Panel builders switch 25 to 40 A contactors that have 110 V AC coils. Each time a coil is switched off, it throws a voltage spike back into the control wiring, which burns control contacts and upsets nearby electronics. They need a small surge suppressor module that connects across the coil and is fitted with a screwdriver, power off.

The module lies beside the contactor. The coil screws A1 and A2 are captive, and their spacing varies between contactors. The control wires stay in place. The contactor's covers guard the last 10 mm at each screw. A worn-out module must not overheat, and the coil must keep working.

The maker produces small control-gear accessories. It has two assemblers for this job, and no press shop.

| Item | Target or limit |
|---|---|
| Volume | 50,000 a year |
| Supply | 110 V AC +10%, 50 Hz |
| Coil at switch-off | up to 1 A and 0.5 J, 1,200 times an hour |
| Voltage across coil at switch-off | at most 400 V |
| Standing current | at most 1 mA |
| Line surge | one 3 kA pulse, 8/20 µs |
| Space for body | 38 × 20 × 27 mm |
| Reach beyond body | at least 50 mm |
| Coil terminals | M3.5 screw and clamp plate, room 7 mm wide |
| Pull on either connection | 20 N |
| Creepage between poles | at least 3 mm |
| Surroundings | heated panel, −10 to +60 °C |
| Body | finger-safe (IP20), housing to UL 94 V-0 |
| Mass | at most 25 g |
| Factory cost | at most €3.00 |

---

**What has to absorb the spike**

The supply can stand at 121 V for years, a peak of 171 V, and the module must ignore that. At switch-off it must take 1 A and hold the coil below 400 V. The mean heat is small: 0.5 J × 1,200 / 3,600 s = 0.17 W.

A plain diode is out, because on AC it shorts every other half-wave. A resistor and capacitor come next. To take 0.5 J at 400 V the capacitor needs 2 × 0.5 / 400² = 6.3 µF, and at 121 V and 50 Hz that draws 0.24 A all day against a limit of 1 mA. Back-to-back avalanche diodes clamp well, but a 3 kA surge at some 300 V is 900 kW for about 20 µs, far beyond a small one.

A zinc oxide varistor does all three jobs and works both ways, so the two connections are interchangeable. I take a 10 mm disc for 130 V AC, the first usual class above 121 V. It is rated 45 J per pulse and 0.4 W mean. Varistors wear, and a worn one leaks and heats at a current too small to blow the control fuse. I therefore buy the type with a 115 °C thermal fuse on its electrode. Once that opens, the coil runs on unprotected.

**Reaching two screws that move about**

Rigid tabs on the body would suit one screw spacing and would put the box on top of the control wires. Two flexible leads adapt to the spacing. The screws are captive, so a ring terminal can't go on; a fork slides under the clamp plate on top of the wire already there. Its slot is 3.7 mm for the M3.5 screw and it is 6.4 mm wide, inside the 7 mm available.

The maker has no press shop, and a die of our own for a common terminal would work against the €3.00. The fork is therefore a catalogue open-barrel terminal in 0.5 mm tinned brass, bought on the reel. It accepts 0.5 to 1 mm², so I use 0.75 mm² fine-stranded lead, 2.35 mm over its PVC insulation. One pair of wings grips the strands and a second pair grips the insulation. A 15.5 mm length of heat-shrink tube covers both crimps and runs 6.5 mm back along the lead, which spreads the bending there. It leaves 8.5 mm of fork bare, within the 10 mm that the contactor covers.

**Keeping the pull off the solder**

The leads could be soldered straight to the varistor's legs. That saves a board, but the disc would then hang on its wires during filling and could settle against a wall. A 1.6 mm FR4 board fixes all four joints and gives the disc a known place. The disc stands upright on straight legs. Laid flat it would make a lower box, but the legs would need bending close to the coat, and height isn't scarce here.

I fill the case with cast polyurethane. It insulates the live metal, carries heat away and holds the leads. Each lead has 15.2 mm of insulation in the resin, so a 20 N pull gives 20 / (π × 2.35 × 15.2) = 0.18 MPa of shear at its surface. That is modest, but PVC bonds variably, so it needs a pull test.

The stack sets the height: floor 1.2, space under the board 2, board 1.6, disc 14.5, resin over the disc 1.7, air 1.8, lid 1.2. Together that is 24 mm. The wire tails reach 1 mm below the board and keep 1 mm of resin beneath them.

It is tempting to use the whole space allowed. A box of 38 × 20 × 27 mm with the same walls would take 4 to 5 ml more resin than the 6.6 ml I estimate here. That is some 5 g, and with its heavier walls the module would have no margin left to 25 g. I stop at 33.5 mm wide and 17 mm deep at the lid.

**A lid that goes on while the resin is wet**

An open resin face would save a mould, but something must hold the leads upright during the cure. The lid does that with two notches, 3 mm wide and open to the rear, so that it slides onto leads that already carry their forks. Welding the lid would take a machine and a seam broken by those notches, and screws would add parts and minutes for two assemblers. I use a snap, and let the resin finish the job.

A loop at each end of the lid drops into a channel in the case and catches under a ramp. The overlap is 0.8 mm and the vertical play 0.15 mm. A lip round the lid's underside dips 1.2 mm into the wet resin; once that cures, the play is locked out. The lip's chamfer and its 0.1 mm side play let it find the mouth from 0.55 mm off centre.

The loop legs are short. On a rigid root they would strain 1.5 × 1.15 × 0.8 / 5.95² = 3.9% as they pass the ramp. The edge of the lid turns with them and lowers this, but by how much isn't worked out. That must be done before the mould is cut, against the strain the chosen PA6 bears when dry; if it's too high, the legs must be longer or the overlap smaller. The latch is still to be tested, on dry parts too.

**Two moulds and what they ask**

At 50,000 a year, injection moulding suits both case and lid. Flame-retardant PA6 can give the V-0 housing and enough toughness for a latch that bends once. The case walls are at least 1.2 mm thick, the lid's plate is 1.2 mm, and the deep walls have 0.5° of draft.

The channels run the full height of the case, so one mould half forms the underside of each ramp and the other its slope, with no slide. In the lid, the loop windows run up through the top for the same reason.

The front of the case is crowned by 1 mm. This does cost a slide. The core is straight, so the front wall also grows to 2.3 mm at mid-height. I gate into the thick front corner so that this side packs first, and accept some risk of a sink mark.

Inside, four ribs carry the board and two 1.6 mm pegs press into its 1.5 mm holes. The pegs stand only at the front, so the board can't go in turned round. A half-round bite in each end of the board lets resin run under at one end while air leaves at the other.

**Order of work**

1. Cut and strip the leads and crimp on the forks.
2. Slide the sleeves on from the free ends, since the fork palm is too wide for them, and shrink them.
3. Solder leads and varistor to the board in the open, with a heat clip on the varistor's legs. Clip the tails and inspect.
4. Test threshold and leakage through the forks.
5. Press the board onto the pegs and meter in the resin.
6. Slide the lid onto the leads, press until both loops catch, and cure upright.
7. Test the insulation, mark and pack.

**Check against the brief**

- Volume: two moulds, reel-fed terminals and a screwless lid are chosen for it; the bench time is to be tested.
- Supply: met; the disc is rated 130 V AC against 121 V.
- Switch-off duty: met for mean heat, 0.17 W plus 0.03 W of standing loss against 0.4 W; the disc's wear over repeated pulses is to be tested.
- Voltage across the coil: to be tested; catalogues give about 340 V at 25 A for this class of disc, and 1 A gives less.
- Standing current: to be tested on every module; the 0.03 W allowed for standing loss is 0.25 mA at 121 V.
- Line surge: the disc is rated 3.5 kA. The board tracks carry the same pulse, so the whole module is to be tested.
- Space: met; 33.5 × 18 × 24 mm, crown included, within 38 × 20 × 27 mm.
- Reach: met; 57 mm or more from lid to fork tip on both leads, and 53 mm to the screw's centre, against 50 mm.
- Terminals: met for size, slot 3.7 mm for the M3.5 screw and width 6.4 mm against 7 mm; the clamp's grip on fork and wire together is to be tested.
- Pull: to be tested, at the resin and at both crimps.
- Creepage: to be checked once the copper is drawn; the varistor holes are 6.7 mm apart edge to edge, which leaves room for lands and the 3 mm.
- Temperature: to be tested. With about 0.0036 m² of surface at 10 W/m²K the walls rise 0.20 / 0.036 = 6 K, but the disc runs hotter and must stay well below its fuse's 115 °C.
- Body: V-0 not shown yet; the rating depends on thickness, so the PA6 grade must be listed V-0 at 0.8 mm or thinner: the lid's lip is just under 0.9 mm where it enters the resin, and only parts buried in resin are thinner. Resin covers the live metal under the notches, so I expect IP20; finger test to be done.
- Worn-out module: the thermal fuse answers a leaking disc; to be tested in the resin. Not met for a shorted disc: the thermal fuse breaks no fault current, so the control circuit's fuse blows and the coil stops. Before release the disc needs a current fuse in series that passes the 3 kA pulse, about 3,000² × 14 µs = 126 A²s, and breaks the control circuit's short-circuit current at 121 V; the model doesn't have this fuse yet, and its room on the board is to be checked. A small control fuse would still melt before it, so the instructions must name the smallest one that tests show to hold on a short.
- Mass: met; about 20 g against 25 g: some 11.4 ml of resin and housing at up to 1.3 g/ml, or 15 g, and 5 g of leads, disc, board and forks.
- Cost: not costed; bought parts, the missing current fuse, moulding and timed bench work must be added up against €3.00 before release. The bought fork, the screwless lid and the slide-free latches serve it; the crown's slide doesn't.

One question stays open. Nothing shows that the thermal fuse has opened, so a module can be dead unnoticed while the spikes return. The buyer must be asked whether a fixed replacement interval will do or an indicator is needed; the model has none. One trade-off remains: a potted module can't be repaired, only swapped.

design.py (build123d, millimetres) builds the pieces and their assembly, and ends with product, the parts list, where each made piece names the folder of its shop programs. Its other words: joins: how the copies of a body hold; flexible: thin and springy; order: each copy with the way it comes from, and how far; part_of: the larger machine; in_place: wound, tied or threaded where it sits; yearly: how many are made in a year; spec: the ratings, loads, sizes and flows of such a product; tools: tool points with their payload; harnesses: wires and cables with their ends, holds and runs, cut to length.

FILE: design.py
"""Varistor surge suppressor for a 110 V AC contactor coil."""
from build123d import *


COIL_VOLTS, COIL_AMPS = 110, 1  # rated as a steady current, though it flows only for milliseconds at switch-off

# Case
WIDTH, DEPTH, RIM_Z = 33.5, 17, 22.8
WALL = 1.2
DRAFT = 0.5
EDGE_R, ROOT_R = 0.4, 0.3
CROWN = 1  # the front bulges from rim to foot
CHANNEL_W, CHANNEL_D = 12, 1.5
RAMP_W, RAMP_H, RAMP_Z, RAMP_LAND = 5.5, 1.2, 17, 2.2
ROOM_W, ROOM_D, ROOM_R = WIDTH - 2 * (CHANNEL_D + WALL), DEPTH - 2 * WALL, 0.8
RIB_PITCH, RIB_T, RIB_L = 22, 0.7, 3  # seats of the board
PEG_D, PEG_H, PEG_LEAD = 1.6, 4.4, 0.4
PEGS = [(x, RIB_L - ROOM_D / 2) for x in (-RIB_PITCH / 2, RIB_PITCH / 2)]  # at the front only, so that the board fits one way round

# Lid
LID_T, LID_R = 1.2, 0.5
LOOP_W, LOOP_T, LOOP_L = 11.4, 1.15, 7.8
WINDOW_W, LATCH_PLAY = 6, 0.15
NOTCH_W, NOTCH_D = 3, 3.8
LIP_T, LIP_H, LIP_PLAY = 0.9, 3, 0.1
LIP_LEAD_W, LIP_LEAD_H = 0.45, 0.8

# Leads: 0.75 mm2 stranded copper, IEC 60228 class 5
LEAD_D, LEAD_PITCH, LEAD_Y = 2.35, 16, 5.9
LEAD_BARE = 1  # above the board

# Board, varistor and potting
BOARD_W, BOARD_D, BOARD_T, BOARD_R, BOARD_Z = 26.8, 13.8, 1.6, 1, 3.2
BOARD_TOP = BOARD_Z + BOARD_T
RUNNEL_R = 2.5  # resin runs under the board at one end and air leaves at the other
PAD_Y, PAD_HOLE, PEG_HOLE = 5.4, 1.4, 1.5
DISC_D, DISC_T, DISC_TOP, DISC_Y = 12, 4.2, 14.5, -1.5
LEG_D, LEG_PITCH, LEG_OFFSET, LEG_TAIL, LEG_HOLE = 0.8, 7.5, 1.6, 1, 1
COAT_FOOT, COAT_ROOT = 1.3, 2.2
DISC_Z = DISC_TOP - DISC_D / 2
FUSE_W, FUSE_T = 6.5, 2.5
POTTING_Z = 21  # over the varistor and up the lid's lip
LEGS = [(-LEG_PITCH / 2, LEG_OFFSET / 2), (LEG_PITCH / 2, -LEG_OFFSET / 2)]
PADS = [(-LEAD_PITCH / 2, PAD_Y), (LEAD_PITCH / 2, PAD_Y)]
DISC_PADS = [(x, y + DISC_Y) for x, y in LEGS]
LEAD_WAY = Vector(0, LEAD_Y - PAD_Y, RIM_Z - BOARD_TOP).normalized()  # straight from pad to notch
LID_AT, BOARD_AT, VARISTOR_AT = Pos(0, 0, RIM_Z), Pos(0, 0, BOARD_Z), Pos(0, DISC_Y, BOARD_TOP)

# Fork for an M3.5 coil screw, slot to ISO 273 fine; z runs along the lead from the fork's rear end
FORK_L, FORK_W, FORK_T = 17.5, 6.4, 0.5
SLOT_W, SLOT_L, TIP_R = 3.7, 6, 0.6
NECK_L, SHOULDER_R = 7.5, 1.5
GRIP_W, GRIP_H, GRIP_L = 3.4, 2.8, 2.2  # wings that squeeze the insulated lead by a sixth
CRIMP_W, CRIMP_H, CRIMP_Z, CRIMP_L = 2.35, 1.6, 3.4, 3.2  # wings that compact the strands by a seventh
FORK_BACK = GRIP_H / 2
# The trough that runs from the rear wings into the palm: z, width, depth and outer radius
TROUGH = [(GRIP_L, 3.3, 1.45, 1.4), (CRIMP_Z, CRIMP_W, 1.1, 0.75), (NECK_L, CRIMP_W, 1.1, 0.75), (9, 3.8, 0.6, 0.55)]

# Sleeve as shrunk: its bore as z, width, height and offset from the lead's axis
SLEEVE_L, SLEEVE_TAIL, SLEEVE_WALL = 15.5, 6.5, 0.4
SLEEVE_BORE = [
    (-SLEEVE_TAIL, 2.4, LEAD_D, 0),
    (-2, 2.4, LEAD_D, 0),
    (-1, 2.6, 2.45, 0),
    (-0.3, 3.2, 2.75, 0),
    (0, GRIP_W, GRIP_H, 0),
    (GRIP_L, GRIP_W, GRIP_H, 0),
    (2.8, 3, 2.3, 0.3),
    (3.6, 2.6, 2, 0.45),
    (4.6, 2.5, 1.8, 0.55),
    (7, 2.5, 1.8, 0.55),
    (7.8, 2.9, 1.4, 0.8),
    (SLEEVE_L - SLEEVE_TAIL, 3.9, 0.8, 1.1),
]

# Each lead: x and z where it enters its sleeve, its lean there and the turn of its fork; its bow
POSES = [(-6.4, 57.8, -4.5, -40), (11.4, 58, 1, -72)]
BOWS = [[(-8.8, 27.5), (-8.9, 31), (-8.3, 35), (-7.2, 41.5), (-6.6, 47.5), (-6.3, 54)],
        [(7.8, 26.5), (7.9, 30), (8.6, 35), (9.8, 41.5), (10.9, 48), (11.4, 54)]]
FREE_L = 39.2  # from resin to sleeve
HOLD_IN = 1  # resin and sleeve grip all along; each counts as one hold this far in
TERMINALS = [Pos(x, LEAD_Y, z) * Rot(0, lean, turn) * Pos(0, 0, SLEEVE_TAIL) for x, z, lean, turn in POSES]


def case_room():
    """The hollow of the case, with four ribs that carry the board and two pegs that hold it for the pour"""
    with BuildPart() as room:
        with BuildSketch(Plane.XY.offset(RIM_Z)):
            RectangleRounded(ROOM_W, ROOM_D, ROOM_R)
        extrude(amount=WALL - RIM_Z, taper=DRAFT)
        fillet(room.edges().group_by(Axis.Z)[0], EDGE_R)
        with BuildSketch(Plane.XY.offset(WALL)):
            with GridLocations(RIB_PITCH, ROOM_D, 2, 2):
                Rectangle(RIB_T, 2 * RIB_L)
        extrude(amount=BOARD_Z - WALL, taper=DRAFT, mode=Mode.SUBTRACT)
        with BuildSketch(Plane.XY.offset(WALL)):
            with Locations(PEGS):
                Circle(PEG_D / 2)
        extrude(amount=PEG_H, mode=Mode.SUBTRACT)
        chamfer(room.edges(Select.LAST).group_by(Axis.Z)[-1], PEG_LEAD)
    return room.part


def make_case():
    floor_x = WIDTH / 2 - CHANNEL_D
    room = case_room()
    with BuildPart() as case:
        with BuildSketch(Plane.XY.offset(RIM_Z)) as plan:
            with Locations((0, -CROWN)):
                Rectangle(WIDTH, DEPTH + 2 * CROWN)
            with GridLocations(WIDTH, 0, 2, 1):
                Rectangle(2 * CHANNEL_D, CHANNEL_W, mode=Mode.SUBTRACT)
            fillet(plan.vertices().filter_by_position(Axis.X, -floor_x, floor_x), ROOT_R)
        extrude(amount=-RIM_Z, taper=DRAFT)
        # Crowned front
        with BuildSketch(Plane.YZ):
            with BuildLine():
                front = ThreePointArc((-DEPTH / 2, 0), (-DEPTH / 2 - CROWN, RIM_Z / 2), (-DEPTH / 2, RIM_Z))
                Polyline(front @ 1, (DEPTH, RIM_Z), (DEPTH, 0), front @ 0)
            make_face()
        extrude(amount=WIDTH, both=True, mode=Mode.INTERSECT)
        faces = case.faces().sort_by(Axis.Y)
        back = faces[-1].edges().filter_by_position(Axis.Z, WALL, RIM_Z - WALL)
        fillet(faces[0].edges() + back + case.faces().sort_by(Axis.Z)[0].edges(), EDGE_R)
        # Latch ramps, the right one
        with BuildSketch(Plane.XZ):
            Polygon((floor_x - WALL / 2, RAMP_Z), (floor_x + RAMP_H, RAMP_Z), (floor_x + RAMP_H, RAMP_Z + RAMP_LAND),
                    (floor_x, RIM_Z), (floor_x - WALL / 2, RIM_Z), align=None)
            mirror(about=Plane.YZ)
        extrude(amount=RAMP_W / 2, both=True)
        add(room, mode=Mode.SUBTRACT)
    return case.part


def lid_windows():
    """The windows of both loops, which run up through the lid."""
    with BuildPart() as windows:
        with BuildSketch(Plane.XY.offset(LID_T)):
            with GridLocations(WIDTH, 0, 2, 1):
                Rectangle(2 * CHANNEL_D, WINDOW_W)
        extrude(amount=RAMP_Z - LATCH_PLAY - RIM_Z - LID_T, taper=DRAFT)
    return windows.part


def make_lid():
    lip_w, lip_d = ROOM_W - 2 * LIP_PLAY, ROOM_D - 2 * LIP_PLAY
    windows = lid_windows()
    with BuildPart() as lid:
        with BuildSketch():
            RectangleRounded(WIDTH, DEPTH, LID_R)
        extrude(amount=LID_T)
        # Latch loops
        with BuildSketch():
            with GridLocations(WIDTH - LOOP_T, 0, 2, 1):
                Rectangle(LOOP_T, LOOP_W)
        extrude(amount=-LOOP_L, taper=DRAFT)
        roots = lid.edges().filter_by_position(Axis.Z, -ROOT_R, ROOT_R).filter_by_position(Axis.Y, -ROOT_R, ROOT_R)
        fillet(roots.sort_by_distance((0, 0, 0))[:2], ROOT_R)
        add(windows, mode=Mode.SUBTRACT)
        fillet(lid.edges().group_by(Axis.Z)[-1], EDGE_R)
        # Lip that leads the lid into the mouth and dips into the wet resin
        with BuildSketch():
            RectangleRounded(lip_w, lip_d, ROOM_R)
        extrude(amount=-LIP_H, taper=DRAFT)
        tip = lid.faces(Select.LAST).sort_by(Axis.Z)[0]
        chamfer(tip.edges(), LIP_LEAD_W, LIP_LEAD_H, reference=tip)
        with BuildSketch():
            RectangleRounded(lip_w - 2 * LIP_T, lip_d - 2 * LIP_T, EDGE_R)
        extrude(amount=-LIP_H, taper=-DRAFT, mode=Mode.SUBTRACT)
        fillet(lid.faces().sort_by_distance((0, 0, 0))[0].edges(), ROOT_R)
        # Notches for the leads, open to the rear
        with BuildSketch():
            with Locations((0, DEPTH / 2)), GridLocations(LEAD_PITCH, 0, 2, 1):
                SlotOverall(2 * NOTCH_D, NOTCH_W, rotation=90)
        extrude(amount=LID_T + LIP_H, both=True, mode=Mode.SUBTRACT)
    return lid.part


def make_board():
    with BuildPart() as board:
        with BuildSketch():
            RectangleRounded(BOARD_W, BOARD_D, BOARD_R)
            with GridLocations(BOARD_W, 0, 2, 1):
                Circle(RUNNEL_R, mode=Mode.SUBTRACT)
        extrude(amount=BOARD_T)
        with Locations(PADS):
            Hole(PAD_HOLE / 2)
        with Locations(DISC_PADS):
            Hole(LEG_HOLE / 2)
        with Locations(PEGS):
            Hole(PEG_HOLE / 2)
    return board.part


def make_varistor():  # radial, thermally protected, 10 mm disc, standing on z = 0 with its legs clipped
    with BuildPart() as varistor:
        with BuildSketch(Plane.XZ):
            with Locations((0, DISC_Z)):
                Circle(DISC_D / 2)
        extrude(amount=DISC_T / 2, both=True)
        fillet(varistor.edges().filter_by(GeomType.CIRCLE), DISC_T / 3)
        # Its thermal fuse is bonded to the middle of the rear electrode, under the same coat
        with BuildSketch(Plane.XZ):
            with Locations((0, DISC_Z)):
                RectangleRounded(FUSE_W, FUSE_W, FUSE_T / 2)
        extrude(amount=-(DISC_T / 2 + FUSE_T))
        fillet(varistor.edges().group_by(Axis.Y)[-1], FUSE_T / 3)
        with BuildSketch(Plane.XY.offset(DISC_Z)):
            with Locations(LEGS):
                Circle(LEG_D / 2)
        extrude(amount=-(DISC_Z + BOARD_T + LEG_TAIL))
        # The coat runs down the legs and seats on the board
        with Locations(LEGS):
            Cone(COAT_FOOT / 2, COAT_ROOT / 2, DISC_Z, align=(Align.CENTER, Align.CENTER, Align.MIN))
    return varistor.part


def make_potting():  # encloses the varistor and the joints, and anchors the leads and the lid
    room, potted = case_room(), [BOARD_AT * make_board(), VARISTOR_AT * make_varistor(), LID_AT * make_lid()]
    with BuildPart() as potting:
        add(room)
        split(bisect_by=Plane.XY.offset(POTTING_Z), keep=Keep.BOTTOM)
        add(potted, mode=Mode.SUBTRACT)
        # Room taken by the solder and the leads
        with BuildSketch(Plane.XY.offset(BOARD_Z)):
            with Locations(DISC_PADS):
                Circle(LEG_HOLE / 2)
        extrude(amount=BOARD_T, mode=Mode.SUBTRACT)
        with BuildSketch(Plane((0, PAD_Y, BOARD_TOP), (1, 0, 0), LEAD_WAY).offset(-BOARD_T - LEG_TAIL)):
            with GridLocations(LEAD_PITCH, 0, 2, 1):
                Circle(LEAD_D / 2)
        extrude(amount=POTTING_Z, mode=Mode.SUBTRACT)
    return potting.part


def make_fork():  # open-barrel terminal, as crimped
    shoulder = FORK_L - SLOT_L
    with BuildPart() as fork:
        with BuildSketch(Plane.XZ.offset(-FORK_BACK)) as palm:
            Polygon((0, NECK_L), (CRIMP_W / 2, NECK_L), (FORK_W / 2, shoulder), (FORK_W / 2, FORK_L), (0, FORK_L), align=None)
            mirror(about=Plane.YZ)
            fillet(palm.vertices().group_by(Axis.Y)[1], SHOULDER_R)
            with Locations((0, FORK_L)):
                SlotOverall(2 * SLOT_L, SLOT_W, rotation=90, mode=Mode.SUBTRACT)
            fillet(palm.vertices().group_by(Axis.Y)[-1], TIP_R)
        extrude(amount=FORK_T)
        for z, w, depth, r in TROUGH:
            with BuildSketch(Plane((0, FORK_BACK - depth, z))):
                RectangleRounded(w, 2 * depth, r)
                RectangleRounded(w - 2 * FORK_T, 2 * (depth - FORK_T), r - FORK_T, mode=Mode.SUBTRACT)
                split(bisect_by=Plane.ZX)
        loft(ruled=True)
        # Rear wings, butted round the insulation
        with BuildSketch():
            SlotOverall(GRIP_W, GRIP_H)
            SlotOverall(GRIP_W - 2 * FORK_T, GRIP_H - 2 * FORK_T, mode=Mode.SUBTRACT)
        extrude(amount=GRIP_L)
        # Front wings, rolled against each other and down into the strands as a B
        for r, mode in (CRIMP_H / 2, Mode.ADD), (CRIMP_H / 2 - FORK_T, Mode.SUBTRACT):
            with BuildSketch(Plane((0, FORK_BACK - CRIMP_H / 2, CRIMP_Z))):
                Rectangle(CRIMP_W - CRIMP_H, r, align=(Align.CENTER, Align.MIN))
                with GridLocations(CRIMP_W - CRIMP_H, 0, 2, 1):
                    Circle(r)
            extrude(amount=CRIMP_L, mode=mode)
    return fork.part


def make_sleeve():
    fork = make_fork()
    with BuildPart() as sleeve:
        for wall, mode in (SLEEVE_WALL, Mode.ADD), (0, Mode.SUBTRACT):
            for z, w, h, y in SLEEVE_BORE:
                with BuildSketch(Plane((0, y, z))):
                    SlotOverall(w + 2 * wall, h + 2 * wall)
            loft(ruled=True, mode=mode)
        add(fork, mode=Mode.SUBTRACT)
    return sleeve.part


def harness(n):
    """Lead n, from its pad through the potting, the lid and its sleeve into the wings of its fork."""
    pad, terminal = Vector(*PADS[n - 1], BOARD_TOP), Plane(TERMINALS[n - 1])
    potted, sleeve_z = POTTING_Z - HOLD_IN - BOARD_TOP, HOLD_IN - SLEEVE_TAIL
    way = [[x, LEAD_Y, z] for x, z in [(pad.X, RIM_Z + LID_T / 2), *BOWS[n - 1]]]
    return {
        "name": f"Lead A{n}", "after": f"Fork-{n}",
        "ends": {"pad": {"board": "Board-1", "ref": f"J{n}", "out": LEAD_WAY, "after": "Board-1"},
                 # The insulation ends here; the bare strands run on through the front wings
                 "fork": {"on": f"Fork-{n}", "drawn": f"Fork-{n}", "by": "fork M3.5", "at": terminal.offset(GRIP_L).origin, "out": -terminal.z_dir}},
        "holds": {"resin": {"by": "Potting-1", "at": pad + LEAD_WAY * potted, "along": LEAD_WAY, "after": "Potting-1"},
                  "sleeve": {"by": f"Sleeve-{n}", "at": terminal.offset(sleeve_z).origin, "along": terminal.z_dir, "after": f"Sleeve-{n}"}},
        "runs": [["pad", potted - LEAD_BARE, "resin"],
                 {"via": ["resin", FREE_L, *way, "sleeve"], "dressed": True},
                 ["sleeve", GRIP_L - sleeve_z, "fork"]],
        "wires": [[f"A{n}", "pad.1", "fork.1", "0.75 mm2 black", COIL_AMPS]],
    }


if __name__ == "__main__":
    fork, sleeve = make_fork(), make_sleeve()
    assembly = Compound(children=[
        Location((0, 0, 0)) * make_case(),  # Case-1
        LID_AT * make_lid(),  # Lid-1
        BOARD_AT * make_board(),  # Board-1
        VARISTOR_AT * make_varistor(),  # Varistor-1
        Location((0, 0, 0)) * make_potting(),  # Potting-1
        *[place * fork for place in TERMINALS],  # Fork
        *[place * sleeve for place in TERMINALS],  # Sleeve
    ])

product = {
    "name": "Contactor coil surge suppressor",
    "yearly": 50000,
    "part_of": "contactor",
    "pieces": {
        "Case": {"folder": "case", "material": "PA6 V0", "finish": "#262322 plastic"},
        "Lid": {"folder": "lid", "material": "PA6 V0", "finish": "#262322 plastic"},
        "Board": {"folder": "board", "material": "FR4", "finish": "green plastic"},
        "Potting": {"folder": "potting", "material": "cast polyurethane", "finish": "#b5823c plastic"},
        "Fork": {"bought": "open-barrel fork terminal M3.5 for 0.5 to 1 mm2, tinned, on the reel", "material": "brass C260", "finish": "tin", "grams": 0.35},
        "Varistor": {"bought": "radial varistor 10 mm, 130 V AC, 45 J, 0.4 W, with built-in thermal fuse 115 C", "material": "ceramic ZnO varistor",
                     "finish": "blue plastic", "grams": 1.7},
        "Sleeve": {"bought": "heat-shrink tube 4/2 x 15.5", "material": "polyolefin", "finish": "#2a2321 plastic", "grams": 0.1, "flexible": True},
    },
    "joins": [  # each fork's crimp on its lead stands under harnesses; the shrunk sleeves hold by their shape
        ["Lid-1", "Case-1", "snap"],
        ["Varistor-1", "Board-1", "solder"],
        ["Board-1", "Case-1", "press"],
        ["Potting-1", "Case-1", "glue"],  # here and below the bond of the cast resin itself
        ["Potting-1", "Board-1", "glue"],
        ["Potting-1", "Varistor-1", "glue"],
        ["Potting-1", "Lid-1", "glue"],
    ],
    "harnesses": [harness(1), harness(2)],
    "order": [
        {"group": "insert", "steps": [
            {"put": ["Fork-1", "Fork-2"]},  # each is crimped on its lead
            {"put": ["Sleeve-1", "Sleeve-2"], "in_place": "threaded"},  # slid from the lead's free end over the crimps, then shrunk
            {"put": ["Board-1"], "from": [0, 0, -1], "travel": 10},  # the finished leads are soldered in and clipped, in the open
            {"put": ["Varistor-1"], "from": [0, 0, 1], "travel": 10},  # soldered with a heat clip on its legs
        ]},
        {"put": ["Case-1"]},
        {"put": ["@insert"], "from": [0, 0, 1], "travel": 25},
        {"put": ["Potting-1"], "in_place": "poured"},
        {"put": ["Lid-1"], "path": [[0, 0, 9], [0, -25, 0]]},  # before the resin gels: its notches hold the leads for the cure
    ],
    "spec": {
        "volts": COIL_VOLTS, "amps": COIL_AMPS, "hz": 50, "watts_lost": 0.03, "cooling": "AN", "grams": 20,
        "ip": 20,  # the body; the bare forks lie under the contactor's terminal covers
        "ka": 3.5,  # one 8/20 us pulse, no breaking capacity: the control circuit's fuse clears a short
        "size": [WIDTH, None, 82],
        "mates": [["Fork-1", "fork M3.5"], ["Fork-2", "fork M3.5"]],
        "swap": {"pull": [0, 0, -1], "grip": "Case-1", "release": "coil screws", "live": False, "tools": True},  # the screws are the contactor's
    },
}
